We build feed drives for machine tools and sell them through dealers, who fit them to new machines and retrofits.
We need a self-cooled synchronous servo motor of shaft height 100 for the range.

1. Volume: 2,000 a year.
2. Continuous torque of 50 N m at standstill and 38 N m at 2000 rpm (8 kW), with short peaks of 140 N m.
3. Our drive has a 600 V DC link and gives 24 A continuous and 80 A peak.
4. Rotor inertia no more than 0.02 kg m².
5. Plain shaft end, 38 k6 x 80 mm, with an M12 centre thread; its shoulder lies level with the flange face.
6. Flange FF215: spigot 180 js6, 4 mm high; four 14 mm holes for M12 bolts on a 215 mm circle, at 45 degrees.
7. Run-out: shaft 0.05 mm, spigot and flange face 0.1 mm.
8. The shaft end bears 1,500 N across at its middle, a 10 kg coupling or pulley included, and 300 N along, for 20,000 hours at 2000 rpm.
9. No more than 410 mm behind the flange face, 215 mm wide and 270 mm high, with nothing more than 100 mm below the axis. At most 45 kg.
10. IP65 against coolant, in air up to 40 °C, bolted to a steel machine. No fan and no coolant supply.
11. Feedback for our drive: absolute position over 4096 turns, 2048 sine periods a turn, 5 V supply, and winding temperature.
12. It takes our cable sets: M40 power, size 1.5, six pins; M23 signal, 17 pins. Both cables leave square to the shaft, to the right as seen on the shaft end.
13. Dealers can change the shaft seal and the feedback unit without drawing the rotor.
14. Lifting points at both ends.
15. We are a motor works that winds, machines and assembles. Our largest press is 125 t, and our slot-insulation former takes nothing thinner than 0.5 mm.

The designer's answer:

**What reaches the shaft**

The drive train sees 140 N m at peak. The 1,500 N acts 40 mm in front of the flange. With bearing centres at 30 and 300 mm behind the flange, the front bearing carries 1,500 x 340/270 = 1,890 N, or 1,950 N with its share of the rotor's weight. The rear one carries up to 450 N, when the side load points upward and the rotor's weight adds to it.

**Direct drive**

A smaller motor with a 3:1 reducer needs 17 N m at 6000 rpm. Its inertia counts nine times at the output, so its rotor must stay under 0.0022 kg m². It also adds backlash and an oil seal. I drive the shaft directly.

The flange holes reach 114.5 mm from the axis, so a 192 mm square with 22 mm corner cuts just encloses them. It also keeps the underside at 96 mm.

**Eight poles round a light rotor**

Magnet tiles 3.5 mm thick sit on a 106 mm core under an aramid bandage, with a 1 mm air gap. The field in the gap is about 1.22 x 3.5/(3.5 + 1.5) = 0.85 T. Half a pole's flux, 0.85 T over 19 mm of arc, returns through 10.1 mm of stator yoke at 1.6 T. Four poles would double that flux and need a yoke of 20 mm, which the square has no room for. The 5 mm teeth run at 0.85 x 10.1/5 = 1.7 T.

A solid rotor would have an inertia of 0.022 kg m², over the limit. Eight windows in the core take out 0.0053 and leave about 0.017. The tiles lie in five rows, each turned one degree from the last against cogging.

**Turns for a 600 V link**

The 36 slots hold 18 coils of eleven turns, each of three 1.32 mm wires, so a phase has 66 turns. I estimate 149 V per 1000 rpm, or 298 V at full speed, where the link can give 600/√2 = 424 V. The estimated 2.29 N m/A warm means 21.8 A for 50 N m. The peak should need under 70 A, as the iron begins to saturate.

Copper of 4.1 mm² and turns of about 0.53 m give 0.15 ohm a phase cold and 0.21 warm. The copper loss at stall is 3 x 21.8² x 0.21 = 300 W.

The winding heads lie in three tiers, one per phase, with film between them. The slot liner is 0.5 mm because the former takes nothing thinner; 0.3 mm would insulate and leave more room for copper.

**Gripping the stator in an aluminium tube**

A cast pot would need draft: one degree over 241 mm is 4.2 mm a side to bore away. The section is constant, so the housing is a 6063-T6 extrusion, sawn and bored, with hollows beside the corner screws.

The stator is 176.24 mm across in a 176 mm bore toleranced -0.04/0, a grip of 0.24 to 0.28 mm. From 20 to 100 °C the aluminium outgrows the steel by 0.16 mm, which leaves 0.08. Counting only the extrusion's thinnest wall next to the bore, 4.7 mm, that gives 70,000 x 0.08/176 x 4.7/88 = 1.7 N/mm². Friction at 0.15 then holds about 2,200 N m, so no pins are needed. The sheets' diameter still needs a tolerance, as each 0.01 mm under size costs 270 N m.

The shrink fit widens the drive end, so the front register is finished afterwards. The winding head stands 28.6 mm out of the housing there, and a slender bar must pass through the 10 mm between lacing and register.

**Front end: bearing, seal and mounting bolts**

The front bearing is a 6208. With 300 N along the shaft and up to 200 N of preload, its equivalent load is 0.56 x 1.95 + 1.95 x 0.5 = 2.07 kN. At a rating of 32.5 kN it lasts about 32,000 hours. A slimmer 6008, at 17.8 kN, would last about 6,000. A cap clamps the outer ring; a circlip and a shoulder hold the inner one. The rear 6206 floats against a wave washer: 90 N/mm x 2 mm = 180 N.

The shaft's most stressed section is the 37.5 mm circlip groove. Bending is 1,500 x 61/5,180 = 18 N/mm² and torsion 140,000/10,350 = 13.5, or 29 combined before the notch effect. Even a notch factor of 4 makes that only 117, and C45 bears about 200 in fatigue at this size.

The lip seal runs on a C45 ring pressed on the shaft, whose hardening the model doesn't specify yet. A groove in the ring's front takes a split puller, so ring and seal come out from the flange side.

The mounting holes and the M8 shield screws share the same four axes. The screws go in through the 14 mm flange holes, and the corner pockets give access to the M12 bolts.

**Position and cables**

The bought optical encoder is drawn into a 1:10 taper in the shaft's tail. A 0.5 mm spring-sheet arm keeps its body from turning but yields to small run-out. Arc slots in the arm let it be aligned to the magnets.

The power receptacle sits in a hood on top, held by a cone-point set screw. Three 4 mm² leads rise to it through a rubber grommet, with enough slack to draw the pins out in front of the hood. The earth lead ends on the housing's bare seat. The signal harness drops, plug first, through a 15 mm hole in the rear shield. The temperature sensor has its own keyed plug on the encoder's board.

**Making 2,000 a year**

- Stator sheets come to 700,000 a year, so one progressive die cuts both laminations from 0.5 mm strip, the rotor's out of the stator's bore. About 3.8 m of cut edge x 0.5 mm x 350 N/mm² is 665 kN, a little over half of what the press gives.
- Both shields are gravity die castings in A356, which suits their thick hubs and ears. The front one needs four side slides for its pockets.
- Cover and connector housing are thin, so they are pressure die cast in A380.
- Shaft, cap and running ring are turned; the shaft's seats and the ring's sleeve are ground.
- Gaskets, grommet and phase separators are cut on steel-rule dies. Arm, lug and rating plate are laser-cut.

**Assembly from both ends**

The stator is stacked, welded, wound and impregnated. The hot housing is lowered over it, and the register is finished. The rotor is built up with its rear bearing and the complete front shield, then guided in from the front. The rear shield follows with its washer. Then come the earth terminal, hood and receptacles, the encoder and cover, and last the rating plate and lifting points. For service, the cover gives access to the encoder and both inner plugs.

**Check against the brief**

The model still has the winding rated at 21.4 A, bearings of normal class, too wide tolerances on spigot and flange face, and an encoder without a thread to jack it off.

- 50 N m at stall: not yet met. The estimated 21.8 A is inside the drive's 24 A, but slightly above the winding's 21.4 A rating, which gives 21.4 x 2.29 = 49 N m. The winding must be rated for the drive's 24 A, where it gives 24 x 2.29 = 55 N m and loses 3 x 24² x 0.21 = 363 W, less than the 385 W at 2000 rpm; torque and winding temperature at stall are then to be tested.
- 38 N m at 2000 rpm: to be tested. It equals 7.96 kW. Copper and iron lose about 385 W, or 1.5 kW/m² over 0.25 m² of sides. Air alone can't carry that at a safe temperature, so the rating relies on heat flowing into the machine.  This is the main risk. The sides shed about 12 W/m²K x 0.25 m² x 60 K = 180 W, so the flange must pass 205 W. That path must be worked out before release; if it falls short, the housing needs fins.
- 140 N m peak within 80 A: to be tested.
- Inertia: met, about 0.017 kg m².
- Shaft end and flange: met, to the sizes given.
- Run-out: not yet met, and then to be measured. Shaft tolerances give 0.02 + 0.03 x 110/270 = 0.032 mm, which leaves 0.018 for the bearings. Normal ones can add 0.026, so both must be bought in class P6, which adds 0.017. With bearing play the spigot can reach 0.05 + 0.03 + 0.043 = 0.12 mm, so it must be turned within 0.02 of the bearing bore. The flange face has only the general 0.2 mm and needs 0.05.
- Bearing life: met by calculation at 32,000 hours. Grease life at the hub's temperature is to be tested.
- Size: met, at 370 mm behind the flange, 194 wide over the rivets, 241.5 high and 96 below the axis.
- Mass: met, 39.5 kg.
- IP65: to be tested. The shaft has a lip seal and the joints have O-rings, gaskets or sealing rings, but the hood's set screw relies on thread sealant.
- Feedback and cable sets: met by the bought encoder, sensor and receptacles, both facing right.
- Seal service: met, as ring and seal come out in front of the rotor.
- Encoder service: not yet met. It is reached with the cover off, but its 1:10 taper can stick, and it has no thread to jack it off. It must be bought with such a thread in its hollow shaft; the exchange is then to be tested. A new encoder must also be aligned with the winding energised, so the dealer needs a supply for that.
- Lifting: met for plumb slings, with an M8 eye bolt for 140 kg in front and a lug behind. The lug hangs on one M8 screw, at 388/36.6 = 11 N/mm² under the whole weight. The eye stands across the motor and a slanting sling would bend it, so the manual must call for a lifting beam.
- Press and former: met.
- Volume: to be tested. Every motor needs the slender-bar pass on its front register, which is the most delicate operation.

design.py (build123d, millimetres) builds the pieces and their assembly, and ends with product, the parts list, where each made piece names the folder of its shop programs. Its other words: bodies: what moves as one, the first standing still; joins: how the copies of a body hold; joints: a tree, each at 0 in the pose drawn; cables: drawn only; order: each copy with the way it comes from, and how far; show: about six seconds of the product at work; stands: false if it is held, hung or bolted down; mounted: what a wall, door or bench holds; in_place: wound, tied or threaded where it sits; yearly: how many are made in a year; spec: the ratings, loads, sizes and flows of such a product; drives: what moves each axis; tools: tool points with their payload; tolerances: datums, sizes and fits that matter, by piece. Part 1 of 2:

FILE: design.py
"""Self-cooled permanent-magnet servo motor, shaft height 100, 50 N m at stall, 2000 rpm.

Round pieces are built about their own z axis, which points to the motor's rear; their y is up.
Lengths named *_AT are measured from the flange face. Sections are lists of (radius, z), and
outlines lists of (x, y); a third number rounds that corner.
"""

from math import atan2, cos, degrees, hypot, radians, sin, sqrt, tan

from build123d import *


# ---------------------------------------------------------------- body
FRAME = 192
HALF = FRAME / 2
CORNER = 22
EDGE_R, SEAM = 1.5, 0.6
BREAK = 0.4  # on the shields' other cut edges that a hand meets
HOUSING_AT, REAR_AT, COVER_AT, END_AT = 71, 312, 351, 370
HOUSING_L = REAR_AT - HOUSING_AT
REAR_L = COVER_AT - REAR_AT
LEAD_IN = 0.5
CAST_DRAFT = 2
REGISTER_D, REGISTER_L, REGISTER_PLAY = 180, 8.5, 0.03
SEAT_DEPTH, MOUTH_W, MOUTH_L = 9, 0.8, 2  # the mouth leads the O-ring in
O_RING_D, O_RING_CORD, GROOVE_W, GROOVE_FROM = 177, 2, 2.7, 2
ROOM_R = 85.5  # round the winding heads
DOWEL_D, DOWEL_L, DOWEL_R, DOWEL_ANGLE, DOWEL_HOLE = 4, 12, 97, 225, 4.3
CHAMBER_FROM, CHAMBER_WALL, CHAMBER_R, SCREW_RIB = 46, 4, 93, 19

# ---------------------------------------------------------------- screws
PITCH = {3: 0.5, 4: 0.7, 5: 0.8, 8: 1.25, 12: 1.75}
CLEARANCE = {3: 3.4, 4: 4.5, 5: 5.5, 8: 9}
CAP_HEAD = {3: (5.5, 2.5), 4: (7, 3), 5: (8.5, 4), 8: (13, 6)}  # ISO 4762: head, key
ARM_WASHER, EARTH_WASHER, SEALING_RING = (3.2, 7, 0.5), (5.3, 10, 0.6), (5.2, 9, 1)  # bore, outside, thickness
DRILL_POINT = 140
# Blind threads, (size, tapped depth, drilled depth)
SHIELD_TAP, EYE_TAP, LUG_TAP = (8, 18, 21.5), (8, 15, 17.5), (8, 14.5, 17.5)
LID_TAP, EARTH_TAP, SMALL_TAP = (4, 9.5, 11.5), (5, 7.8, 9.2), (3, 7, 8.5)

# ---------------------------------------------------------------- front shield, flange IEC 60072 FF215
SPIGOT_D, SPIGOT_H = 180, 4
BOLT_CIRCLE, BOLT_HOLE = 215, 14
FLANGE_T, EAR_T, EAR_SPOT = 11, 10, 0.8
POCKET_FLOOR, POCKET_R, POCKET_DRAFT = 95, 4, 3
BOLT_SEAT_AT, BOLT_SEAT_R = 10.5, 12.3  # square seats behind the flange for M12 washers ISO 7089
SEAT_CUTTER_D, SEAT_CUTTER_W, SEAT_RUN_OUT = 80, 6, 4
DISH_R, DISH_FLOOR_R, DISH_AT = 86, 84, 10
PLATEAU_R, PLATEAU_AT = 54, 7.5
EJECTOR_R, EJECTOR_D, EJECTOR_DEPTH = 47, 9, 0.2
NOSE_R, NOSE_AT = 39.5, 6.5
RECESS_D = 65
HUB_CIRCLE, HUB_SEAT_D, HUB_SEAT_AT = 90, 9.5, 10.5
WEB_T, HUB_R = 8, 52
RIBS, RIB_T, RIB_H = 8, 6, 14
EYE_AT, EYE_SIDE, EYE_COLLAR, EYE_TURN = 15.5, 40, 20, 90

# ---------------------------------------------------------------- bearings and seal
FRONT_BEARING, FRONT_BEARING_AT = (40, 80, 18), 21  # 6208: bore, outside, width
REAR_BEARING, REAR_BEARING_AT = (30, 62, 16), 292  # 6206
SEAL, SEAL_AT = (45, 62, 7), 10  # DIN 3760
LIP_LEAD_D, LIP_LEAD_L = 41.6, 3.5  # the lead-in of DIN 3760, which opens the lip as the running ring goes in
CLIP_T, CLIP_GROOVE_D, CLIP_GROOVE_W = 1.75, 37.5, 1.85  # DIN 471, 40
WAVE_ROOM, WAVE_FREE, WAVE_T, WAVES = 2.5, 4.5, 0.8, 3  # 90 N/mm: 180 N of preload, 115 to 200 over tolerances and heat
CAP_AT = FRONT_BEARING_AT + FRONT_BEARING[2]
CAP_PILOT, CAP_T, CAP_GAP = 2, 7, 0.3
HUB_END = CAP_AT + CAP_PILOT - CAP_GAP
WAVE_AT = REAR_BEARING_AT + REAR_BEARING[2]
RING_D, RING_AT, RING_GRIP = 63, 1, 0.05
PULL_COLLAR_D, PULL_COLLAR_T, PULL_GROOVE_D, PULL_GROOVE_W = 47, 1.5, 43, 2  # a split puller grips the ring here
RING_L = FRONT_BEARING_AT - CLIP_T - RING_AT

# ---------------------------------------------------------------- stator
STACK_AT, STACK_L = 82, 175
SHEET_T = 0.5  # strip M400-50A to EN 10106, varnished on both sides, for stator and rotor
LAMINATIONS = round(STACK_L / SHEET_T)
STACK_END = STACK_AT + STACK_L
STATOR_D, STATOR_BORE, SHOULDER_D = 176, 116, 172
# The housing goes on at 160 C. Its bore is M7, so the grip is 0.24 to 0.28 cold, and 0.08 or more when it runs at 100 C.
SHRINK_FIT, STATOR_SEAT_BAND = 0.24, [-0.04, 0]
SLOTS, TOOTH_W, SLOT_MOUTH, SLOT_FROM, SLOT_TO, SLOT_R = 36, 5, 3, 60, 78, 1.5
SLOT_ANGLE = 360 / SLOTS
WELDS, WELD_GROOVE = 6, 5
LINER_T, LINER_OUT = 0.5, 3  # 0.3 of film would do, but the former takes 0.5 at least
LINER_PLAY = 0.15  # for the burrs and stagger of the sheets; the resin fills it
WEDGE_T, WEDGE_LEG, WEDGE_R = 0.5, 6, 1.1  # a cap whose legs lap inside those of the liner
LINER_L = STACK_L + 2 * LINER_OUT
COILS = [(1, 4), (5, 9), (14, 18), (19, 22), (23, 27), (32, 36)]
COIL_TURNS = 11  # each of three wires of 1.32 in hand
PHASE_TURN = {"U": 0, "V": 120, "W": 60}
# Where each phase begins. A slot is 40 electrical degrees, so these lie at 0, 120 and 280, and the voltages 120 apart.
LEAD_SLOT, FIRST_COIL = {"U": 9, "V": 12, "W": 7}, {"U": 1, "V": 5, "W": 0}
LEAD_D, LEAD_AT, BOW_R = 3.6, STACK_END + 9, 12
TIER_T, HEAD_R, SEPARATOR_T = 6.2, 60, 0.3  # the heads are formed to a gauge, and leave room for the bar that bores the front register
TIER_R = {phase: HEAD_R + k * (TIER_T + SEPARATOR_T) for k, phase in enumerate("WVU")}
HEAD_OUTER_R = TIER_R["U"] + TIER_T
HEAD_FROM, HEAD_TO, SEPARATOR_PROUD = 17, 35, 4
SEPARATOR_FROM, SEPARATOR_TO = HEAD_FROM - SEPARATOR_PROUD, HEAD_TO + SEPARATOR_PROUD
SEPARATOR_W = SEPARATOR_TO - SEPARATOR_FROM
LAP, LAP_RISE, LAP_FLAT = 20, 15, 2  # a short flat, LAP_RISE degrees before the strip's start, lifts its end over it
LAP_AT = 292  # between two coils of the tier outside
LACES, LACE_T = 12, 0.6
SENSOR, SENSOR_ANGLE = (4, 12, 2.5), 105
STAR_W, STAR_H, STAR_L, STAR_ANGLE = 5.5, 13, 12, 198

# ---------------------------------------------------------------- rotor
SHAFT_D, SHAFT_L = 38, 80  # IEC 60072 shaft end, k6
CENTRE_TAP = (12, 28, 37)  # DIN 332 DS M12
CENTRE_MOUTH, CENTRE_BORE, CENTRE_CONE, CENTRE_DEPTH = 18.1, 13, 4.4, 9.5
SEAT_GRIP = 0.01  # within k6 on the shaft end and k5 on the bearing seats
CORE_SEAT_D, COLLAR_D, COLLAR_L, NECK_D = 48, 54, 8, 37
TAIL_D, TAIL_AT, TAIL_CENTRE = 28, 319, 2  # a 60 degree centre guards the taper
TAPER_D, TAPER_L, TAPER_TAP = 9.25, 10, (5, 24.5, 27.5)  # encoder taper 1:10, its mouth within 0.005
TAPER_AT = TAIL_AT - TAIL_CENTRE
KEY_W, KEY_DEPTH = 6, 2.5
CORE_D, CORE_GRIP = 106, 0.06
PACK_T = 10 * SHEET_T
PACKS = round(STACK_L / PACK_T)
POLES, WINDOW_FROM, WINDOW_TO, SPOKE_W = 8, 29, 44, 5
MAGNET_ROWS, MAGNET_T, MAGNET_ARC, MAGNET_SKEW, MAGNET_GAP, BOND = 5, 3.5, 38, 1, 0.4, 0.03
BANDAGE_D = 114
DISC_D, DISC_T, DISC_HUB_D, DISC_L = 100, 3, 60, 8
DISC_HOLES, DISC_HOLE_R, DISC_HOLE_D = 12, 43, 4  # for balancing pins

# ---------------------------------------------------------------- rear shield, encoder and cover
REAR_DRAFT, REAR_WALL = 1, 5
CUP_R, CUP_FLOOR, REAR_HUB_R = 54, 4, 38
NOTCH_ANGLE, NOTCH_FROM, NOTCH_TO, NOTCH_W, NOTCH_DEPTH = 62, 48, 65, 16, 26
ARM_AT, ARM_T, ARM_R, ARM_SWING = 322, 0.5, 38, 10
LEG_W, LEG_R, STRUT_W, ARM_RING, ARM_EYE_R = 2, 30, 7, (8.5, 15.5), 4
ENCODER_D, ENCODER_L, ENCODER_CAP_L, ENCODER_PAD, ENCODER_SCREW_R = 58, 30, 10, 2, 22
ENCODER_AT = ARM_AT + ARM_T + ENCODER_PAD
ENCODER_SHAFT_D, ENCODER_SCREW_AT, DISC_AT, BOARD_T = 14, 347, 19, 1.6
PLUG, PLUG_R, PLUG_GRIP = (13, 13, 4), 20, 0.04
SENSOR_PLUG, SENSOR_PLUG_TURN = (11, 5, 4), 55
COVER_W, COVER_CORNER, COVER_H = 154, 18, 15
COVER_WALL, COVER_SCREW, CROWN_R = 3, 62, 42
RIM_W, LIP_W, LID_SEAT = 5, 1.5, 3.8
GASKET_T, GASKET_ROOM, GASKET_PLAY = 1.5, 1.2, 0.2  # 55 Shore A
DIE_DRAFT, CORE_DRAFT, COUNTERBORE_D = 1.5, 3, 8

# ---------------------------------------------------------------- connectors
POWER_AT, BASE_W, BASE_T, BASE_R, BASE_SCREW = 258, 83, 8, 3, 35.5
BASE_SINK, BASE_PLAY = 0.5, 0.2  # a bare, level seat in the housing locates the hood and earths it
HOOD_R, HOOD_AXIS = 25, 25
HOOD_WALL, HOOD_FRONT = 3.5, 10
SHELL_D, SHELL_L = 40, 20  # M40 x 1.5 power receptacle, size 1.5
STUB_D, STUB_PLAY = 36, 0.05  # its plain stub goes in straight
LOCK_D, LOCK_L, LOCK_AT, LOCK_TIP, LOCK_BITE, LOCK_DRAW = 5, 8, 5, 1.2, 1.5, 0.15  # a set screw in the hood's rear side holds it
INSERT_D, INSERT_BACK, PIN_TIP, PIN_TAIL = 31, 12, 14, 18
POWER_PINS = {"U": (6, 0), "V": (0, 6.5), "W": (-6, 0), "PE": (0, -6.5)}
BRAKE_PINS = [(7, 7.5), (-7, 7.5)]
POWER_PIN_D, BRAKE_PIN_D = 3.6, 2
OPENING, OPENING_AT, OPENING_SIDE, OPENING_R = (20, 56), 268, 4, 8
GROMMET_T, GROMMET_GRIP, GROMMET_HOLE, GROMMET_SHELF, GROMMET_V = 3, 0.3, 3.5, 1.5, -14
EARTH_AT, EARTH_SIDE, TERMINAL_T, TERMINAL_L = 245, -26, 1, 16
SIGNAL_AT, SIGNAL_SIDE = 332, 42  # M23 x 1 signal receptacle, angled
SIGNAL_FLANGE, SIGNAL_FLANGE_T, SIGNAL_SCREW, SIGNAL_POST, SIGNAL_H = 26, 4, 10, 22, 32
SIGNAL_AXIS, SIGNAL_COLLAR, SIGNAL_D, SIGNAL_L = 20, 24, 23, 12
SIGNAL_HOLE, SIGNAL_HOLE_DEPTH, SIGNAL_SINK = 15, 29, 1.6  # the encoder plug passes this hole
FACE_CORD, FACE_GROOVE = 1.5, 1.15  # O-rings under both receptacles
SIGNAL_STUB_D, SIGNAL_STUB_L = 20, 5  # M20 x 1

# ---------------------------------------------------------------- plate and lug
PLATE_L, PLATE_W, PLATE_T, PLATE_AT, PLATE_UP = 73, 26, 0.8, 110.5, 42
RIVET_D, RIVET_SPAN, RIVET_DEPTH = 2.5, 63, 6
LUG_T, LUG_L, LUG_EYE_R, LUG_HOLE, LUG_FOOT_R, LUG_LEAN = 4, 46, 17, 20, 9, 28
LUG_PIVOT = (-39, 87)

ON_FLOOR = (Align.CENTER, Align.CENTER, Align.MIN)


def slope(angle):
    return tan(radians(angle))


def polar(radius, angle):
    return radius * cos(radians(angle)), radius * sin(radians(angle))


def square(half):
    return [(half, half), (-half, half), (-half, -half), (half, -half)]


def turned(points, angle):
    c, s = polar(1, angle)
    return [(x * c - y * s, x * s + y * c, *r) for x, y, *r in points]


def octagon(across, corner, radius):
    a, b = across / 2, across / 2 - corner
    return [p for k in range(4) for p in turned([(a, b, radius), (b, a, radius)], 90 * k)]


def body_outline(inset):
    return octagon(FRAME - 2 * inset, CORNER - inset * (2 - sqrt(2)), EDGE_R - inset)


def outline(points, plane=Plane.XY):
    """A sketch through the points, with the corners rounded that have a radius."""
    with BuildSketch(plane) as sketch:
        with BuildLine():
            Polyline(*[p[:2] for p in points], close=True)
        make_face()
        for x, y, radius in (p for p in points if len(p) > 2):
            fillet(sketch.vertices().sort_by_distance((x, y, 0))[0], radius)
    return sketch.sketch


def section(points):
    return outline(points, Plane.XZ)


def on_axis(points):
    """The section that lies between the points and the axis."""
    return section([(0, points[0][1]), *points, (0, points[-1][1])])


def ring(inner_r, outer_r, z0, z1):
    return section([(inner_r, z0), (outer_r, z0), (outer_r, z1), (inner_r, z1)])


def drafted(points, height, angle, top_radius=0):
    """An upright prism whose sides lean in."""
    with BuildPart() as prism:
        extrude(outline(points), height)
        draft(prism.faces().filter_by(Axis.Z, reverse=True), Plane.XY, angle)
        if top_radius:
            fillet(prism.faces().sort_by(Axis.Z)[-1].edges(), top_radius)
    return prism.part


def blind_hole(d, depth):
    """A drilled hole with its point, from z = 0 down."""
    with BuildPart() as hole:
        revolve(section([(0, 0), (d / 2, 0), (d / 2, -depth), (0, -depth - d / 2 / slope(DRILL_POINT / 2))]), Axis.Z)
    return hole.part


def tapped_hole(size, tapped, drilled):
    with BuildPart() as hole:
        add(blind_hole(size - PITCH[size], drilled))
        revolve(ring(0, size / 2, -tapped, 0), Axis.Z)
    return hole.part


def circles(shape, z, radius):
    """The round edges of one radius at one height."""
    level_edges = shape.edges().filter_by(GeomType.CIRCLE).filter_by_position(Axis.Z, z - 0.01, z + 0.01)
    return level_edges.filter_by(lambda edge: abs(edge.radius - radius) < 0.01)


def facing(origin, way):
    return Location(Plane(origin, z_dir=way))


UP, FRONT, REAR, NEAR = (0, 1, 0), (0, 0, -1), (0, 0, 1), (-1, 0, 0)
BODY = body_outline(0)
CORNER_SCREWS = [polar(BOLT_CIRCLE / 2, 45 + 90 * k) for k in range(4)]
HUB_SCREWS = [polar(HUB_CIRCLE / 2, 45 + 90 * k) for k in range(4)]
DOWEL = polar(DOWEL_R, DOWEL_ANGLE)


def register(face, way):
    """The section of a shield's spigot, from its tip to its root, with the O-ring's groove."""
    r, groove_r = (REGISTER_D - REGISTER_PLAY) / 2, O_RING_D / 2
    steps = [(r - LEAD_IN, REGISTER_L), (r, REGISTER_L - LEAD_IN), (r, GROOVE_FROM + GROOVE_W),
             (groove_r, GROOVE_FROM + GROOVE_W), (groove_r, GROOVE_FROM), (r, GROOVE_FROM), (r, 0)]
    return [(radius, face + way * z) for radius, z in steps]


def chambers():
    """Eight hollows, one on each side of each corner screw."""
    wall, rib = HALF - CHAMBER_WALL, SCREW_RIB / sqrt(2)
    skew = FRAME - CORNER - CHAMBER_WALL * sqrt(2)
    low = sqrt(CHAMBER_R**2 / 2 - rib**2 / 4) - rib / 2
    one = [(sqrt(CHAMBER_R**2 - CHAMBER_FROM**2), CHAMBER_FROM, 3), (wall, CHAMBER_FROM, 3), (wall, skew - wall, 3),
           ((skew + rib) / 2, (skew - rib) / 2, 3), (low + rib, low, 3)]
    other = [(y, x, r) for x, y, r in reversed(one)]
    return [turned(points, 90 * k) for k in range(4) for points in (one, other)]


# ================================================================ shields and housing
SPIGOT = [(SPIGOT_D / 2 - LEAD_IN, -SPIGOT_H), (SPIGOT_D / 2, LEAD_IN - SPIGOT_H), (SPIGOT_D / 2, 0)]
SEAL_END = SEAL_AT + SEAL[2]
THROAT_R, RELIEF_R, RELIEF_AT = 28, 36, FRONT_BEARING_AT - 1.5
SEAL_SEAT = [(RECESS_D / 2 + BREAK, NOSE_AT), (RECESS_D / 2, NOSE_AT + BREAK), (RECESS_D / 2, SEAL_AT), (SEAL[1] / 2 + LEAD_IN, SEAL_AT),
             (SEAL[1] / 2, SEAL_AT + 1), (SEAL[1] / 2, SEAL_END), (THROAT_R, SEAL_END)]
FRONT_SEAT = [(FRONT_BEARING[1] / 2 + LEAD_IN, HUB_END), (FRONT_BEARING[1] / 2, HUB_END - LEAD_IN),
              (FRONT_BEARING[1] / 2, FRONT_BEARING_AT), (RELIEF_R, FRONT_BEARING_AT), (RELIEF_R, RELIEF_AT), (THROAT_R, RELIEF_AT)]
SEAT_CUTTER_R = (BOLT_CIRCLE + SEAT_CUTTER_D) / 2 - BOLT_SEAT_R
WEB_AT, FRONT_END, EAR_AT = DISH_AT + WEB_T, HOUSING_AT + REGISTER_L, HOUSING_AT - EAR_T
DISH = [(DISH_R, -SPIGOT_H), (DISH_FLOOR_R, DISH_AT, 3), (PLATEAU_R + 3, DISH_AT, 3), (PLATEAU_R, PLATEAU_AT, 2),
        (NOSE_R + 0.3, PLATEAU_AT), (NOSE_R, NOSE_AT)]
FRONT_ROOM = [(HUB_R, HUB_END), (HUB_R + (HUB_END - WEB_AT) * slope(CAST_DRAFT), WEB_AT, 4),
              (ROOM_R - (FRONT_END - WEB_AT) * slope(CAST_DRAFT), WEB_AT, 5), (ROOM_R, FRONT_END)]


def front_shield_body(rims, hollow, stock=0):
    """The shield without its holes: rims is the section of spigot and register, hollow that of dish, hub and room."""
    corner = (FRAME - CORNER) / sqrt(2)
    lean, beyond = (corner - POCKET_FLOOR) * slope(POCKET_DRAFT), 2 * corner - POCKET_FLOOR
    pocket = [(POCKET_FLOOR, FLANGE_T + lean, POCKET_R), (beyond, FLANGE_T - lean), (beyond, EAR_AT + lean), (POCKET_FLOOR, EAR_AT - lean, POCKET_R)]
    with BuildPart() as body:
        extrude(outline(BODY, Plane.XY.offset(-stock)), HOUSING_AT + 2 * stock)
        if not stock:
            chamfer(body.edges().filter_by(Plane.XY), SEAM)
        for k in range(4):
            extrude(outline(pocket, Plane.XZ.rotated((0, 0, 45 + 90 * k))), HALF / 2, both=True, mode=Mode.SUBTRACT)
        with Locations(facing((EYE_SIDE, HALF, EYE_AT), (0, -1, 0))):  # boss of the eye bolt
            Cone(EYE_COLLAR / 2, EYE_COLLAR / 2 + 1, 16, align=ON_FLOOR)
        revolve(on_axis(rims), Axis.Z)
        revolve(on_axis(hollow), Axis.Z, mode=Mode.SUBTRACT)
        with BuildSketch(Plane.XY.offset(PLATEAU_AT)):  # marks of the ejector pins
            with PolarLocations(EJECTOR_R, 4):
                Circle(EJECTOR_D / 2)
        extrude(amount=EJECTOR_DEPTH, mode=Mode.SUBTRACT)
        with BuildSketch(Plane.XY.offset(WEB_AT - 1)):  # ribs
            with PolarLocations((HUB_R + ROOM_R) / 2 - 1, RIBS, 180 / RIBS):
                Rectangle(ROOM_R - HUB_R + 4, RIB_T)
        extrude(amount=RIB_H, taper=CORE_DRAFT)
    return body.part


def seat_breaks():
    """What comes off the outer edges of the four bolt seats; it ends short of each seat's wall."""
    start = Plane.XY.offset(BOLT_SEAT_AT - BREAK)
    with BuildPart() as slivers:
        with BuildSketch(start):
            with PolarLocations(SEAT_CUTTER_R, 4, 45):
                Circle(SEAT_CUTTER_D / 2 - SEAT_RUN_OUT)
        extrude(amount=BREAK)
        with Locations(start):
            add(drafted(BODY, BREAK, 45), mode=Mode.SUBTRACT)
    return slivers.part


def make_front_shield():
    with BuildPart() as shield:
        add(front_shield_body(SPIGOT + register(HOUSING_AT, 1)[::-1], DISH + SEAL_SEAT + FRONT_SEAT[::-1] + FRONT_ROOM))
        chamfer(circles(shield, -SPIGOT_H, DISH_R) + circles(shield, NOSE_AT, NOSE_R), BREAK)
        with Locations(*[facing((x, y, 0), FRONT) for x, y in CORNER_SCREWS]):  # the mounting holes run on as spot faces
            CounterBoreHole(CLEARANCE[8] / 2, BOLT_HOLE / 2, EAR_AT + EAR_SPOT, HOUSING_AT)
            Cone(BOLT_HOLE / 2 - 1, BOLT_HOLE / 2 + LEAD_IN, 1 + LEAD_IN, align=(Align.CENTER, Align.CENTER, Align.MAX), mode=Mode.SUBTRACT)
        with BuildSketch(Plane.XY.offset(BOLT_SEAT_AT)):  # a disc cutter sinks the bolts' seats in place of back spot faces
            with PolarLocations(SEAT_CUTTER_R, 4, 45):
                Circle(SEAT_CUTTER_D / 2)
        extrude(amount=SEAT_CUTTER_W, mode=Mode.SUBTRACT)
        chamfer(circles(shield, BOLT_SEAT_AT, BOLT_HOLE / 2), BREAK)
        add(seat_breaks(), mode=Mode.SUBTRACT)
        with Locations(*[facing((x, y, PLATEAU_AT), FRONT) for x, y in HUB_SCREWS]):
            CounterBoreHole(CLEARANCE[5] / 2, HUB_SEAT_D / 2, HUB_SEAT_AT - PLATEAU_AT, HUB_END)
        with Locations(facing((EYE_SIDE, HALF, EYE_AT), UP)):
            add(tapped_hole(*EYE_TAP), mode=Mode.SUBTRACT)
        with Locations((*DOWEL, HOUSING_AT)):
            add(blind_hole(DOWEL_HOLE, DOWEL_L / 2), mode=Mode.SUBTRACT)
    return shield.part


HOUSING_FRONT = [(REGISTER_D / 2 + MOUTH_W, 0), (REGISTER_D / 2, MOUTH_L), (REGISTER_D / 2, SEAT_DEPTH),
                 (STATOR_D / 2 + LEAD_IN, SEAT_DEPTH), (STATOR_D / 2, SEAT_DEPTH + 1),
                 (STATOR_D / 2, STACK_END - HOUSING_AT), (SHOULDER_D / 2, STACK_END - HOUSING_AT)]
HOUSING_REAR = [(r, HOUSING_L - z) for r, z in HOUSING_FRONT[:3]] + [(SHOULDER_D / 2, HOUSING_L - SEAT_DEPTH)]
BASE_SEAT, BASE_SEAT_W = (0, HALF - BASE_SINK, POWER_AT - HOUSING_AT), BASE_W + 2 * BASE_PLAY
BASE_HOLES = [(x, BASE_SEAT[1], BASE_SEAT[2] + z) for x, z in square(BASE_SCREW)]
EARTH_HOLE = (EARTH_SIDE, BASE_SEAT[1], EARTH_AT - HOUSING_AT)
GROMMET_SEAT = (OPENING_SIDE, BASE_SEAT[1], OPENING_AT - HOUSING_AT)
LEAD_WAY = (*(side - 2 * GROMMET_SHELF for side in OPENING), OPENING_R - GROMMET_SHELF)
RIVET_HOLES = [(-HALF, PLATE_UP, PLATE_AT - HOUSING_AT + side * RIVET_SPAN / 2) for side in (-1, 1)]
DOWEL_DEPTH = DOWEL_L / 2 + 1


def make_housing():
    with BuildPart() as housing:
        extrude(outline(BODY), HOUSING_L)
        chamfer(housing.edges().filter_by(Plane.XY), SEAM)
        for chamber in chambers():
            extrude(outline(chamber), HOUSING_L, mode=Mode.SUBTRACT)
        revolve(on_axis(HOUSING_FRONT + HOUSING_REAR[::-1]), Axis.Z, mode=Mode.SUBTRACT)
        with BuildSketch(Plane(BASE_SEAT, x_dir=REAR, z_dir=UP)):  # seat of the connector housing and the earth terminal
            RectangleRounded(BASE_SEAT_W, BASE_SEAT_W, BASE_R + BASE_PLAY)
        extrude(amount=BASE_SINK, mode=Mode.SUBTRACT)
        top = Plane(GROMMET_SEAT, x_dir=REAR, z_dir=UP)
        with BuildSketch(top):  # the grommet's bed
            RectangleRounded(*OPENING, OPENING_R)
        extrude(amount=-GROMMET_T, mode=Mode.SUBTRACT)
        chamfer(housing.edges(Select.LAST).group_by(Axis.Y)[-1], LEAD_IN)
        with BuildSketch(top):  # for the leads
            RectangleRounded(*LEAD_WAY)
        extrude(amount=-HALF / 2, mode=Mode.SUBTRACT)
        for z, way in ((0, FRONT), (HOUSING_L, REAR)):
            with Locations(*[facing((x, y, z), way) for x, y in CORNER_SCREWS]):
                add(tapped_hole(*SHIELD_TAP), mode=Mode.SUBTRACT)
            with Locations(facing((*DOWEL, z), way)):
                add(blind_hole(DOWEL_D, DOWEL_DEPTH), mode=Mode.SUBTRACT)
        with Locations(*[facing(at, UP) for at in BASE_HOLES]):
            add(tapped_hole(*LID_TAP), mode=Mode.SUBTRACT)
        with Locations(facing(EARTH_HOLE, UP)):
            add(tapped_hole(*EARTH_TAP), mode=Mode.SUBTRACT)
        with Locations(*[facing(at, NEAR) for at in RIVET_HOLES]):
            add(blind_hole(RIVET_D, RIVET_DEPTH), mode=Mode.SUBTRACT)
    return housing.part


REAR_HUB_END, WAVE_SEAT, TAIL_HOLE_R = REAR_BEARING_AT - REAR_AT - 1, WAVE_AT + WAVE_ROOM - REAR_AT, 17
REAR_SEAT = [(REAR_BEARING[1] / 2 + LEAD_IN, REAR_HUB_END), (REAR_BEARING[1] / 2, REAR_HUB_END + LEAD_IN),
             (REAR_BEARING[1] / 2, WAVE_SEAT), (TAIL_HOLE_R, WAVE_SEAT), (TAIL_HOLE_R, CUP_FLOOR)]
ARM_SCREWS = [(ARM_R, 0), (-ARM_R, 0)]
ARM_BOSS_R = 5.5
SIGNAL_SEAT = (SIGNAL_SIDE, HALF - SIGNAL_SINK, SIGNAL_AT - REAR_AT)
SIGNAL_HOLES = [(SIGNAL_SIDE + x, SIGNAL_SEAT[1], SIGNAL_SEAT[2] + z) for x, z in square(SIGNAL_SCREW)]
SIGNAL_PAD, SIGNAL_PAD_R = SIGNAL_FLANGE + 3, 5.5
REAR_BACK, CUP_BASE, CUP_LEAN = REAR_L - REAR_WALL, CUP_FLOOR - REAR_WALL - 1, (REAR_L - CUP_FLOOR) * slope(CAST_DRAFT)
REAR_ROOM = [(ROOM_R, -REGISTER_L), (ROOM_R - (REAR_BACK + REGISTER_L) * slope(CAST_DRAFT), REAR_BACK, 4), (CUP_R + REAR_WALL, REAR_BACK, 4),
             (CUP_R + REAR_WALL - CUP_LEAN, CUP_BASE, 5), (REAR_HUB_R + 1, CUP_BASE, 3), (REAR_HUB_R, REAR_HUB_END)]
CUP = [(CUP_R - CUP_LEAN, CUP_FLOOR, 3), (CUP_R, REAR_L)]
ARM_SEAT = ARM_AT - REAR_AT
REAR_FACE = body_outline(REAR_L * slope(REAR_DRAFT))


def rear_shield_body(wall, stock=0):
    """The shield without its holes: wall is the section of register, room, hub and cup, from the joint face round to the back."""
    with BuildPart() as body:
        with Locations((0, 0, -stock)):
            add(drafted(octagon(FRAME + 2 * stock * slope(REAR_DRAFT), CORNER, EDGE_R), REAR_L + 2 * stock, REAR_DRAFT))
            if not stock:
                chamfer(body.edges().filter_by(Plane.XY), BREAK)
            for k, chamber in enumerate(chambers()):
                if k != 1:  # solid under the signal connector
                    add(drafted(chamber, REAR_BACK - 2 + stock, CAST_DRAFT, 1.5), mode=Mode.SUBTRACT)
        revolve(ring(0, ROOM_R + 2, -stock, REAR_L + stock), Axis.Z, mode=Mode.SUBTRACT)
        revolve(section([*wall, (wall[0][0], REAR_L + stock)]), Axis.Z)
        with BuildSketch(Plane.XY.offset(REAR_BACK + 1)):  # ribs
            with PolarLocations((CUP_R + ROOM_R) / 2 + 2, 4, 45):
                Rectangle(ROOM_R - CUP_R + 2, 2 * REAR_WALL)
        extrude(amount=-RIB_H, taper=CORE_DRAFT)
        with Locations(*[(x, y, CUP_FLOOR - 1) for x, y in ARM_SCREWS]):  # bosses of the torque arm
            height = ARM_SEAT - CUP_FLOOR + 1 + stock
            Cone(ARM_BOSS_R, ARM_BOSS_R - height * slope(CORE_DRAFT), height, align=ON_FLOOR)
    return body.part


def make_rear_shield():
    with BuildPart() as shield:
        add(rear_shield_body(register(0, -1)[::-1] + REAR_ROOM + REAR_SEAT + CUP))
        with BuildSketch(Plane(SIGNAL_SEAT, x_dir=REAR, z_dir=UP)):  # level seat of the signal connector
            RectangleRounded(SIGNAL_PAD, SIGNAL_PAD, SIGNAL_PAD_R)
        extrude(amount=SIGNAL_SINK, mode=Mode.SUBTRACT)
        with BuildSketch(Plane.XY.offset(REAR_L)):  # way for the encoder cable
            SlotCenterPoint(polar((NOTCH_FROM + NOTCH_TO) / 2, NOTCH_ANGLE), polar(NOTCH_TO, NOTCH_ANGLE), NOTCH_W)
        extrude(amount=-NOTCH_DEPTH, mode=Mode.SUBTRACT)
        with Locations(*[(x, y, REAR_L) for x, y in CORNER_SCREWS]):
            CounterBoreHole(CLEARANCE[8] / 2, BOLT_HOLE / 2, REAR_L - EAR_T)
        chamfer(circles(shield, REAR_L, BOLT_HOLE / 2), BREAK)
        with Locations(*[(x, y, REAR_L) for x, y in square(COVER_SCREW)]):
            add(tapped_hole(*LID_TAP), mode=Mode.SUBTRACT)
        with Locations((*LUG_PIVOT, REAR_L)):
            add(tapped_hole(*LUG_TAP), mode=Mode.SUBTRACT)
        with Locations(*[(x, y, ARM_SEAT) for x, y in ARM_SCREWS], *[facing(at, UP) for at in SIGNAL_HOLES]):
            add(tapped_hole(*SMALL_TAP), mode=Mode.SUBTRACT)
        with Locations(facing(SIGNAL_SEAT, UP)):
            add(blind_hole(SIGNAL_HOLE, SIGNAL_HOLE_DEPTH), mode=Mode.SUBTRACT)
        with Locations(facing((*DOWEL, 0), FRONT)):
            add(blind_hole(DOWEL_HOLE, DOWEL_L / 2), mode=Mode.SUBTRACT)
    return shield.part


# ================================================================ cover, connector housing and their gaskets
def cover_outline(inset):
    return octagon(COVER_W - 2 * inset, COVER_CORNER - inset * (2 - sqrt(2)), 7 - inset)


def eared(half, screw, boss, nook=1.5):
    """A square opening whose corners give way to the screw bosses."""
    ear = screw - boss
    return [p for k in range(4) for p in turned([(half, ear, nook), (ear, ear, boss - 1), (ear, half, nook)], 90 * k)]


def screw_well(top):
    """A cored counterbore and clearance hole for an M4 cap screw."""
    r, well = CLEARANCE[4] / 2, COUNTERBORE_D / 2
    with BuildPart() as hole:
        revolve(section([(0, 0), (r + LID_SEAT * slope(CORE_DRAFT), 0), (r, LID_SEAT), (well, LID_SEAT),
                         (well + (top - LID_SEAT) * slope(CORE_DRAFT), top), (0, top)]), Axis.Z)
    return hole.part


COVER_OPENING, COVER_PAD_D = eared(COVER_W / 2 - RIM_W, COVER_SCREW, 7.5, 4), 7
COVER_GASKET = cover_outline(LIP_W + GASKET_PLAY)


def make_cover_gasket():
    with BuildPart() as gasket:
        extrude(outline(COVER_GASKET), GASKET_T)
        extrude(outline(COVER_OPENING), GASKET_T, mode=Mode.SUBTRACT)
        with Locations(*square(COVER_SCREW)):
            Hole(COVER_PAD_D / 2 + GASKET_PLAY)
    return gasket.part


def make_cover():
    rise = END_AT - COVER_AT - COVER_H
    with BuildPart() as cover:
        add(drafted(cover_outline(0), COVER_H, DIE_DRAFT, 2))
        crown = [(0, COVER_H), (CROWN_R + rise, COVER_H), (CROWN_R, COVER_H + rise, 4), (0, COVER_H + rise)]
        revolve(section(crown), Axis.Z)  # room for the encoder
        add(drafted(COVER_OPENING, COVER_H - COVER_WALL, CORE_DRAFT, 1.5), mode=Mode.SUBTRACT)
        revolve(section([(max(r - 1, 0), z - COVER_WALL, *more) for r, z, *more in crown]), Axis.Z, mode=Mode.SUBTRACT)
        with BuildSketch():  # the gasket's bed; lip and pads seat on the shield
            add(outline(cover_outline(LIP_W)))
            with Locations(*square(COVER_SCREW)):
                Circle(COVER_PAD_D / 2, mode=Mode.SUBTRACT)
        extrude(amount=GASKET_ROOM, mode=Mode.SUBTRACT)
        with Locations(*square(COVER_SCREW)):
            add(screw_well(COVER_H), mode=Mode.SUBTRACT)
    return cover.part


BASE_PAD = 4.5
BASE_OPENING = eared(BASE_W / 2 - RIM_W, BASE_SCREW, BASE_PAD + 4)
BASE_GASKET = eared(BASE_W / 2 - LIP_W - GASKET_PLAY, BASE_SCREW, BASE_PAD + GASKET_PLAY)


def make_base_gasket():
    with BuildPart() as gasket:
        extrude(outline(BASE_GASKET), GASKET_T)
        extrude(outline(BASE_OPENING), GASKET_T, mode=Mode.SUBTRACT)
    return gasket.part


def arch(radius, angle, front, back):
    """The hood or its hollow: a round-topped vault along y, with draft on its sides and back."""
    top = HOOD_AXIS + radius
    foot = radius / cos(radians(angle)) + HOOD_AXIS * slope(angle)
    with BuildPart() as vault:
        with BuildSketch(Plane.XZ):
            with BuildLine():
                x, z = polar(radius, angle)
                Polyline((x, HOOD_AXIS + z), (foot, 0), (-foot, 0), (-x, HOOD_AXIS + z))
                ThreePointArc((-x, HOOD_AXIS + z), (0, top), (x, HOOD_AXIS + z))
            make_face()
        extrude(amount=BASE_W, both=True)
        lean = (top + 1) * slope(angle)
        ends = [(front[0], 0), (back, 0), (back - lean, top + 1), (front[0] + lean * front[1], top + 1)]
        extrude(outline(ends, Plane.YZ), BASE_W, both=True, mode=Mode.INTERSECT)
    return vault.part


def connector_housing_body():
    """The hood on its base, without the hole for the receptacle."""
    half = BASE_W / 2
    lean = BASE_T * slope(DIE_DRAFT)
    with BuildPart() as hood:
        extrude(outline([(-half, 0), (half, 0), (half - lean, BASE_T), (-half, BASE_T)], Plane.YZ), half, both=True)
        extrude(outline([(-half, 0), (half, 0), (half - lean, BASE_T), (lean - half, BASE_T)], Plane.XZ), half, both=True, mode=Mode.INTERSECT)
        fillet(hood.edges().filter_by(Plane.XY, reverse=True), BASE_R)
        add(arch(HOOD_R, DIE_DRAFT, (-half, 0), half))
        roots = hood.edges().filter_by(Axis.Y).filter_by_position(Axis.Z, BASE_T, BASE_T).filter_by_position(Axis.X, -HOOD_R - 2, HOOD_R + 2)
        fillet(roots, 2.5)
        fillet(hood.edges().filter_by_position(Axis.Z, BASE_T - 0.1, 2 * HOOD_R).filter_by(lambda e: max(abs(e.center().X), abs(e.center().Y)) > half - 2), 1)
        add(arch(HOOD_R - HOOD_WALL, CAST_DRAFT, (HOOD_FRONT - half - 1, 1), half - RIM_W - 0.5), mode=Mode.SUBTRACT)
        add(drafted(BASE_OPENING, BASE_T - HOOD_WALL, CORE_DRAFT, 0.8), mode=Mode.SUBTRACT)
        extrude(outline(eared(half - LIP_W, BASE_SCREW, BASE_PAD)), GASKET_ROOM, mode=Mode.SUBTRACT)  # the gasket's bed
        with Locations(*square(BASE_SCREW)):
            add(screw_well(BASE_T), mode=Mode.SUBTRACT)
    return hood.part


LOCK_HOLE = (HOOD_R, LOCK_AT - BASE_W / 2, HOOD_AXIS)


def make_connector_housing():
    with BuildPart() as hood:
        add(connector_housing_body())
        with Locations(facing((0, -BASE_W / 2, HOOD_AXIS), (0, -1, 0))):
            Hole(STUB_D / 2, HOOD_FRONT + 2)
        with Locations(facing(LOCK_HOLE, (1, 0, 0))):
            Hole(LOCK_D / 2, HOOD_R / 2)
    return hood.part


# ================================================================ stator
def slot_side(radius, inset=0):
    """Half the width of a slot between parallel teeth."""
    return radius * slope(SLOT_ANGLE / 2) - (TOOTH_W / 2 + inset) / cos(radians(SLOT_ANGLE / 2))


def slot_body(start, inset):
    end = SLOT_TO - inset
    return [(start, -slot_side(start, inset)), (end, -slot_side(end, inset), SLOT_R - inset),
            (end, slot_side(end, inset), SLOT_R - inset), (start, slot_side(start, inset))]


_low, *_bottom, _high = slot_body(SLOT_FROM, 0)
SLOT = [(STATOR_BORE / 2 - 1, -SLOT_MOUTH / 2), (SLOT_FROM - 1, -SLOT_MOUTH / 2), (*_low, 0.5), *_bottom, (*_high, 0.5),
        (SLOT_FROM - 1, SLOT_MOUTH / 2), (STATOR_BORE / 2 - 1, SLOT_MOUTH / 2)]
LINER_FROM, LINED = SLOT_FROM + 0.2, LINER_PLAY + LINER_T
LINER = slot_body(LINER_FROM, LINER_PLAY) + slot_body(LINER_FROM, LINED)[::-1]
WEDGE_END = LINER_FROM + WEDGE_LEG


def wedge_side(inset):
    """The outside (0) or the inside (WEDGE_T) of the slot wedge, from the end of one leg to that of the other."""
    web = LINER_FROM + inset
    half = [(WEDGE_END, slot_side(WEDGE_END, LINED + inset)), (web, slot_side(web, LINED + inset), WEDGE_R - inset)]
    return half + [(x, -y, *r) for x, y, *r in reversed(half)]


WEDGE = wedge_side(0) + wedge_side(WEDGE_T)[::-1]
STATOR_R = (STATOR_D + SHRINK_FIT) / 2


def make_stator_lamination():
    slot = outline(SLOT)
    with BuildPart() as sheet:
        with BuildSketch():
            Circle(STATOR_R)
            Circle(STATOR_BORE / 2, mode=Mode.SUBTRACT)
            with PolarLocations(0, SLOTS):
                add(slot, mode=Mode.SUBTRACT)
            with PolarLocations(STATOR_R, WELDS, SLOT_ANGLE / 2):  # the weld beads lie in these grooves
                Circle(WELD_GROOVE / 2, mode=Mode.SUBTRACT)
        extrude(amount=SHEET_T)
    return sheet.part


def make_slot_liner():
    with BuildPart() as liner:
        extrude(outline(LINER), LINER_L)
    return liner.part


def make_slot_wedge():
    with BuildPart() as wedge:
        extrude(outline(WEDGE), LINER_L, dir=REAR)
    return wedge.part


def coil_side(tier_r):
    """A bundle of turns in its slot, gathered into its tier at both ends; z = 0 is the middle of the stack."""
    bundle = [(*p[:2], SLOT_R) for p in slot_body(LINER_FROM + WEDGE_T, LINED + WEDGE_T)]
    in_slot = wedge_side(WEDGE_T) + slot_body(WEDGE_END + 1, LINED)
    inner, outer = tier_r + 0.2, tier_r + TIER_T - 0.2
    gathered = [(inner, -4, 2), (outer, -4, 2), (outer, 4, 2), (inner, 4, 2)]
    leaves, arrives = Plane.XY.offset(LINER_L / 2 + 0.5), Plane.XY.offset(STACK_L / 2 + SEPARATOR_FROM)
    with BuildPart() as side:
        extrude(outline(in_slot), leaves.origin.Z, dir=REAR)
        loft([outline(bundle, leaves), outline(gathered, arrives)])
        extrude(outline(gathered, arrives), SEPARATOR_PROUD + 4)
        mirror(about=Plane.XY)
    return side.part


def coil_head(tier_r, span):
    """The bow that joins two sides of a coil, from angle 0 over the span."""
    over = SLOT_ANGLE * 0.42
    with BuildPart() as head:
        revolve(ring(tier_r, tier_r + TIER_T, STACK_L / 2 + HEAD_FROM, STACK_L / 2 + HEAD_TO), Axis.Z, span + 2 * over)
        fillet(head.edges().group_by(Axis.Z)[-1].filter_by(GeomType.LINE), 12)
        chamfer([e for face in head.faces().sort_by(SortBy.AREA)[-2:] for e in face.edges() if e.center().Z > STACK_L / 2 + HEAD_FROM + 1], 1.5)
    return head.part.rotate(Axis.Z, -over)


def coil_middle(index):
    return sum(COILS[index % len(COILS)]) / 2 * SLOT_ANGLE


def phase_winding(phase):
    """Six coils in series, of COIL_TURNS turns each, in one tier of the winding heads."""
    tier_r = TIER_R[phase]
    side = coil_side(tier_r)
    heads = {span: coil_head(tier_r, span * SLOT_ANGLE) for span in {b - a for a, b in COILS}}
    link = STACK_L / 2 + HEAD_FROM + 6
    first, last = coil_middle(FIRST_COIL[phase]), coil_middle(FIRST_COIL[phase] + 1)
    with BuildPart() as winding:
        revolve(ring(tier_r + 2.2, tier_r + TIER_T - 2.2, link, link + 3).rotate(Axis.Z, last), Axis.Z, (first - last) % 360)  # from coil to coil
        add([*(Rot(0, 0, slot * SLOT_ANGLE) * side for coil in COILS for slot in coil),
             *(Rot(0, 0, a * SLOT_ANGLE) * heads[b - a] for a, b in COILS),
             *(Rot(0, 0, b * SLOT_ANGLE) * Rot(180, 0, 0) * heads[b - a] for a, b in COILS)])
    return winding.part


def make_phase_winding_u():
    return phase_winding("U")


def make_phase_winding_v():
    return phase_winding("V")


def make_phase_winding_w():
    return phase_winding("W")


def separator(phase):
    """A strip round the tier of that phase, whose end laps over its start."""
    radius = TIER_R[phase] + TIER_T
    wall = ring(radius, radius + SEPARATOR_T, 0, SEPARATOR_W)
    lifts, flat = wall.rotate(Axis.Z, -LAP_RISE), Vector(*polar(LAP_FLAT, 90 - LAP_RISE))
    with BuildPart() as strip:
        revolve(wall, Axis.Z, 360 - LAP_RISE)
        extrude(lifts, LAP_FLAT, dir=flat.normalized())
        revolve(lifts.translate(flat), Axis(flat, REAR), LAP_RISE + LAP)
    return strip.part


def make_inner_separator():
    return separator("W")


def make_outer_separator():
    return separator("V")


def make_lacing():
    with BuildPart() as lacing:
        for k in range(LACES):
            with BuildSketch(Plane.XZ.rotated((0, 0, k * 360 / LACES + SLOT_ANGLE / 2 - 0.5))):
                with Locations(((HEAD_R + HEAD_OUTER_R) / 2, (HEAD_FROM + HEAD_TO) / 2)):
                    RectangleRounded(HEAD_OUTER_R - HEAD_R + 2 * LACE_T, SEPARATOR_W + 2 * LACE_T, SEPARATOR_PROUD + LACE_T)
                    RectangleRounded(HEAD_OUTER_R - HEAD_R, SEPARATOR_W, SEPARATOR_PROUD, mode=Mode.SUBTRACT)
            revolve(axis=Axis.Z, revolution_arc=1)
        revolve(ring(HEAD_OUTER_R + LACE_T / 2, HEAD_OUTER_R + 1.5 * LACE_T, HEAD_FROM + 6, HEAD_FROM + 8), Axis.Z)
    return lacing.part


def make_temperature_sensor():
    with BuildPart() as sensor:
        Box(*SENSOR, align=ON_FLOOR)
        fillet(sensor.edges().filter_by(Axis.Y).group_by(Axis.Z)[-1], 1.5)
    return sensor.part


def make_star_point():
    """An insulated crimp sleeve that joins the ends of the three phases."""
    with BuildPart() as sleeve:
        with BuildSketch(Plane.XZ):
            RectangleRounded(STAR_W, STAR_H, 1.5, align=(Align.CENTER, Align.MIN))
        extrude(amount=STAR_L / 2, both=True)
    return sleeve.part


# ================================================================ rotor
def step_up(r, z, way, chamfer_size=LEAD_IN):
    """The chamfered start of a diameter on the shaft."""
    return [(r - chamfer_size, z), (r, z + way * chamfer_size)]


END_R, FRONT_SEAT_R, REAR_SEAT_R = ((d + SEAT_GRIP) / 2 for d in (SHAFT_D, FRONT_BEARING[0], REAR_BEARING[0]))
COLLAR_END, CORE_SEAT_END = STACK_AT - DISC_L, STACK_END + DISC_L + 2
SHAFT_FRONT = [*step_up(END_R, -SHAFT_L, 1, 1.5), (END_R, 0), *step_up(FRONT_SEAT_R, 0, 1, 0.3), (FRONT_SEAT_R, CAP_AT),
               *step_up(CORE_SEAT_D / 2, CAP_AT, 1), (CORE_SEAT_D / 2, COLLAR_END - COLLAR_L),
               *step_up(COLLAR_D / 2, COLLAR_END - COLLAR_L, 1), (COLLAR_D / 2, COLLAR_END)]
SHAFT_REAR = [*step_up(TAIL_D / 2, TAIL_AT, -1), (TAIL_D / 2, WAVE_AT + 1), *step_up(REAR_SEAT_R, WAVE_AT + 1, -1, 0.3),
              (REAR_SEAT_R, REAR_BEARING_AT), *step_up(NECK_D / 2, REAR_BEARING_AT, -1), (NECK_D / 2, CORE_SEAT_END),
              *step_up(CORE_SEAT_D / 2, CORE_SEAT_END, -1, 1), (CORE_SEAT_D / 2, COLLAR_END)]
CENTRE = [(CENTRE_MOUTH / 2, -SHAFT_L), (CENTRE_BORE / 2, CENTRE_CONE - SHAFT_L), (CENTRE_BORE / 2, CENTRE_DEPTH - SHAFT_L)]
TAPER = [(TAPER_D / 2, TAPER_AT), ((TAPER_D - TAPER_L / 10) / 2, TAPER_AT - TAPER_L)]
TAIL_MOUTH = [(TAPER_D / 2 + TAIL_CENTRE * slope(30), TAIL_AT), *TAPER]
TAPER_RELIEF_D, TAPER_RELIEF = 8, TAIL_CENTRE + TAPER_L + 2
KEYWAY_FROM = STACK_AT - KEY_W / 2 - 1

def make_shaft():
    with BuildPart() as shaft:
        revolve(on_axis(SHAFT_FRONT + SHAFT_REAR[::-1]), Axis.Z)
        revolve(ring(CLIP_GROOVE_D / 2, SHAFT_D, FRONT_BEARING_AT - CLIP_GROOVE_W, FRONT_BEARING_AT), Axis.Z, mode=Mode.SUBTRACT)
        revolve(on_axis(CENTRE), Axis.Z, mode=Mode.SUBTRACT)
        revolve(on_axis(TAIL_MOUTH), Axis.Z, mode=Mode.SUBTRACT)
        with Locations(facing((0, 0, -SHAFT_L), FRONT)):
            add(tapped_hole(*CENTRE_TAP), mode=Mode.SUBTRACT)
            add(blind_hole(CENTRE_BORE, CENTRE_DEPTH), mode=Mode.SUBTRACT)
        with Locations((0, 0, TAIL_AT)):
            add(tapped_hole(*TAPER_TAP), mode=Mode.SUBTRACT)
            add(blind_hole(TAPER_RELIEF_D, TAPER_RELIEF), mode=Mode.SUBTRACT)
        with BuildSketch(Plane((CORE_SEAT_D / 2, 0, 0), x_dir=REAR, z_dir=(1, 0, 0))):  # keyway for the laminations
            SlotCenterPoint(((KEYWAY_FROM + CORE_SEAT_END + KEY_W) / 2, 0), (KEYWAY_FROM, 0), KEY_W)
        extrude(amount=KEY_DEPTH, both=True, mode=Mode.SUBTRACT)
    return shaft.part


CORE_BORE_R = (CORE_SEAT_D - CORE_GRIP) / 2
TAB_W, TAB_TIP = KEY_W - 0.2, CORE_SEAT_D / 2 - KEY_DEPTH + 0.4


def window():
    """One of the holes that lower the rotor's inertia, under the middle of a pole."""
    side = [(r, r * slope(180 / POLES) - SPOKE_W / 2 / cos(radians(180 / POLES))) for r in (WINDOW_FROM - 1, WINDOW_TO - 2)]
    (x0, y0), (x1, y1) = side
    return [(x0, -y0, 2), (x1, -y1, 3), (WINDOW_TO + 1, 0, 30), (x1, y1, 3), (x0, y0, 2), (WINDOW_FROM + 0.5, 0, 20)]


def make_rotor_lamination():
    hole = outline(window())
    with BuildPart() as sheet:
        with BuildSketch():
            Circle(CORE_D / 2)
            Circle(CORE_BORE_R, mode=Mode.SUBTRACT)
            with PolarLocations(0, POLES):
                add(hole, mode=Mode.SUBTRACT)
            with Locations((TAB_TIP, 0)):
                RectangleRounded(KEY_DEPTH + 2, TAB_W, 0.5, align=(Align.MIN, Align.CENTER))
        extrude(amount=PACK_T)
    return sheet.part


MAGNET_R, MAGNET_PITCH = CORE_D / 2 + BOND, STACK_L / MAGNET_ROWS


def make_magnet():
    with BuildPart() as magnet:
        revolve(ring(MAGNET_R, MAGNET_R + MAGNET_T, 0, MAGNET_PITCH - MAGNET_GAP), Axis.Z, MAGNET_ARC)
    return magnet.part


def make_rotor_bandage():
    with BuildPart() as bandage:
        revolve(ring(MAGNET_R + MAGNET_T, BANDAGE_D / 2, 0, STACK_L), Axis.Z)
    return bandage.part


DISC_OUTSIDE = [*step_up(DISC_HUB_D / 2, DISC_L, -1), (DISC_HUB_D / 2, DISC_T), *step_up(DISC_D / 2, DISC_T, -1), (DISC_D / 2, 0)]
DISC_BORE = [(CORE_BORE_R + LEAD_IN, DISC_L), (CORE_BORE_R, DISC_L - LEAD_IN), (CORE_BORE_R, LEAD_IN), (CORE_BORE_R + LEAD_IN, 0)]


def make_balancing_disc():
    with BuildPart() as disc:
        revolve(section(DISC_OUTSIDE + DISC_BORE[::-1]), Axis.Z)
        with PolarLocations(DISC_HOLE_R, DISC_HOLES):
            Hole(DISC_HOLE_D / 2)
    return disc.part


# ================================================================ bearings and seals
CAP_BORE_R, CAP_PILOT_R = CORE_SEAT_D / 2 + 0.5, FRONT_BEARING[1] / 2 - 0.1
CAP_OUTSIDE = [*step_up(CAP_PILOT_R, 0, 1), (CAP_PILOT_R, CAP_PILOT), *step_up(HUB_R, CAP_PILOT, 1), (HUB_R, CAP_PILOT + CAP_T)]
CAP_INSIDE = [(RELIEF_R, 0), (RELIEF_R, CAP_PILOT + 4), (CAP_BORE_R, CAP_PILOT + 4), (CAP_BORE_R, CAP_PILOT + CAP_T)]


def make_bearing_cap():
    with BuildPart() as cap:
        revolve(section(CAP_OUTSIDE + CAP_INSIDE[::-1]), Axis.Z)
        with Locations(*HUB_SCREWS):
            Hole(5 / 2)
    return cap.part


RING_BORE_R, RING_FLINGER = FRONT_SEAT_R - RING_GRIP / 2, SEAL_AT - RING_AT - 1
PULL_END = PULL_COLLAR_T + PULL_GROOVE_W
RING_FACE = [*step_up(PULL_COLLAR_D / 2, 0, 1, 0.3), (PULL_COLLAR_D / 2, PULL_END), (RING_D / 2 - 5, PULL_END),
             (RING_D / 2, NOSE_AT - RING_AT), (RING_D / 2, RING_FLINGER)]
RING_SLEEVE = [(LIP_LEAD_D / 2, RING_L), (SEAL[0] / 2, RING_L - LIP_LEAD_L), (SEAL[0] / 2, RING_FLINGER)]
RING_BORE = [(RING_BORE_R + LEAD_IN, RING_L), (RING_BORE_R, RING_L - LEAD_IN), (RING_BORE_R, LEAD_IN), (RING_BORE_R + LEAD_IN, 0)]


def make_running_ring():
    """Throws off splashes in front, and carries the lip seal on its sleeve; it is pulled off by its groove to change that seal."""
    with BuildPart() as flinger:
        revolve(section(RING_FACE + RING_SLEEVE[::-1] + RING_BORE), Axis.Z)
        revolve(ring(PULL_GROOVE_D / 2, RING_D / 2, PULL_COLLAR_T, PULL_END), Axis.Z, mode=Mode.SUBTRACT)
    return flinger.part


def inner_ring(bore, outside, width):
    rim, ball = (bore + 0.3 * (outside - bore)) / 2, 0.15 * (outside - bore)
    with BuildPart() as race:
        with BuildSketch(Plane.XZ):
            add(outline([(bore / 2, 0, 1), (rim, 0), (rim, width), (bore / 2, width, 1)]))
            with Locations(((bore + outside) / 4, width / 2)):
                Circle(ball, mode=Mode.SUBTRACT)
        revolve(axis=Axis.Z)
    return race.part


def outer_ring(bore, outside, width):
    """With the row of balls, and both seals, whose faces stand back."""
    rim, ball = (bore + 0.3 * (outside - bore)) / 2 + 0.02, 0.15 * (outside - bore) - 0.02
    lip = (outside - 0.28 * (outside - bore)) / 2
    with BuildPart() as race:
        with BuildSketch(Plane.XZ):
            add(outline([(rim, 0.6), (lip, 0.6), (lip, 0), (outside / 2, 0, 1), (outside / 2, width, 1), (lip, width),
                         (lip, width - 0.6), (rim, width - 0.6)]))
            with Locations(((bore + outside) / 4, width / 2)):
                Circle(ball)
        revolve(axis=Axis.Z)
    return race.part


def make_front_bearing_inner():
    return inner_ring(*FRONT_BEARING)


def make_front_bearing_outer():
    return outer_ring(*FRONT_BEARING)


def make_rear_bearing_inner():
    return inner_ring(*REAR_BEARING)


def make_rear_bearing_outer():
    return outer_ring(*REAR_BEARING)


def make_circlip():
    with BuildPart() as clip:
        with BuildSketch():
            with Locations((0, -0.8)):
                Circle(CLIP_GROOVE_D / 2 + 3.6)
            with Locations((-4.5, 22), (4.5, 22)):
                Circle(3)
                Circle(1.25, mode=Mode.SUBTRACT)
            Circle(CLIP_GROOVE_D / 2, mode=Mode.SUBTRACT)
            Rectangle(3.4, 30, align=(Align.CENTER, Align.MIN), mode=Mode.SUBTRACT)
        extrude(amount=CLIP_T)
    return clip.part


def make_wave_washer():
    swing = (WAVE_ROOM - WAVE_T) / 2
    with BuildPart() as washer:
        rims = [Edge.make_spline([Vector(*polar(r, a), swing * (1 + cos(radians(WAVES * a)))) for a in range(0, 360, 10)], periodic=True)
                for r in (REAR_BEARING[1] / 2 - 5, REAR_BEARING[1] / 2 - 0.5)]
        extrude(Face.make_surface_from_curves(*rims), WAVE_T, dir=REAR)
    return washer.part


def make_shaft_seal():
    """The lip points outward, toward the oil of a gearbox."""
    lip, case, width = SEAL[0] / 2 - 0.2, SEAL[1] / 2 + 0.02, SEAL[2]
    with BuildPart() as seal:
        revolve(section([(case, 0), (case, width - 0.5), (case - 0.5, width), (lip + 1.5, width), (lip + 1.5, width - 2), (lip, 2),
                         (lip + 1.2, 0.8), (lip + 3, 0.8), (lip + 3, width - 1.6), (case - 1.8, width - 1.6), (case - 1.8, 0)]), Axis.Z)
    return seal.part


def o_ring(bore, cord):
    with BuildPart() as rubber:
        Torus((bore + cord) / 2, cord / 2)
    return rubber.part


def make_shield_o_ring():
    return o_ring(O_RING_D, O_RING_CORD)


def make_signal_o_ring():
    return o_ring(SIGNAL_HOLE + 3, FACE_CORD)


def make_power_o_ring():
    return o_ring(STUB_D + 1, FACE_CORD)


# ================================================================ encoder
ENCODER_SCREWS = [(0, ENCODER_SCREW_R), (0, -ENCODER_SCREW_R)]
ENCODER_R, SPINDLE_R = ENCODER_D / 2, ENCODER_SHAFT_D / 2
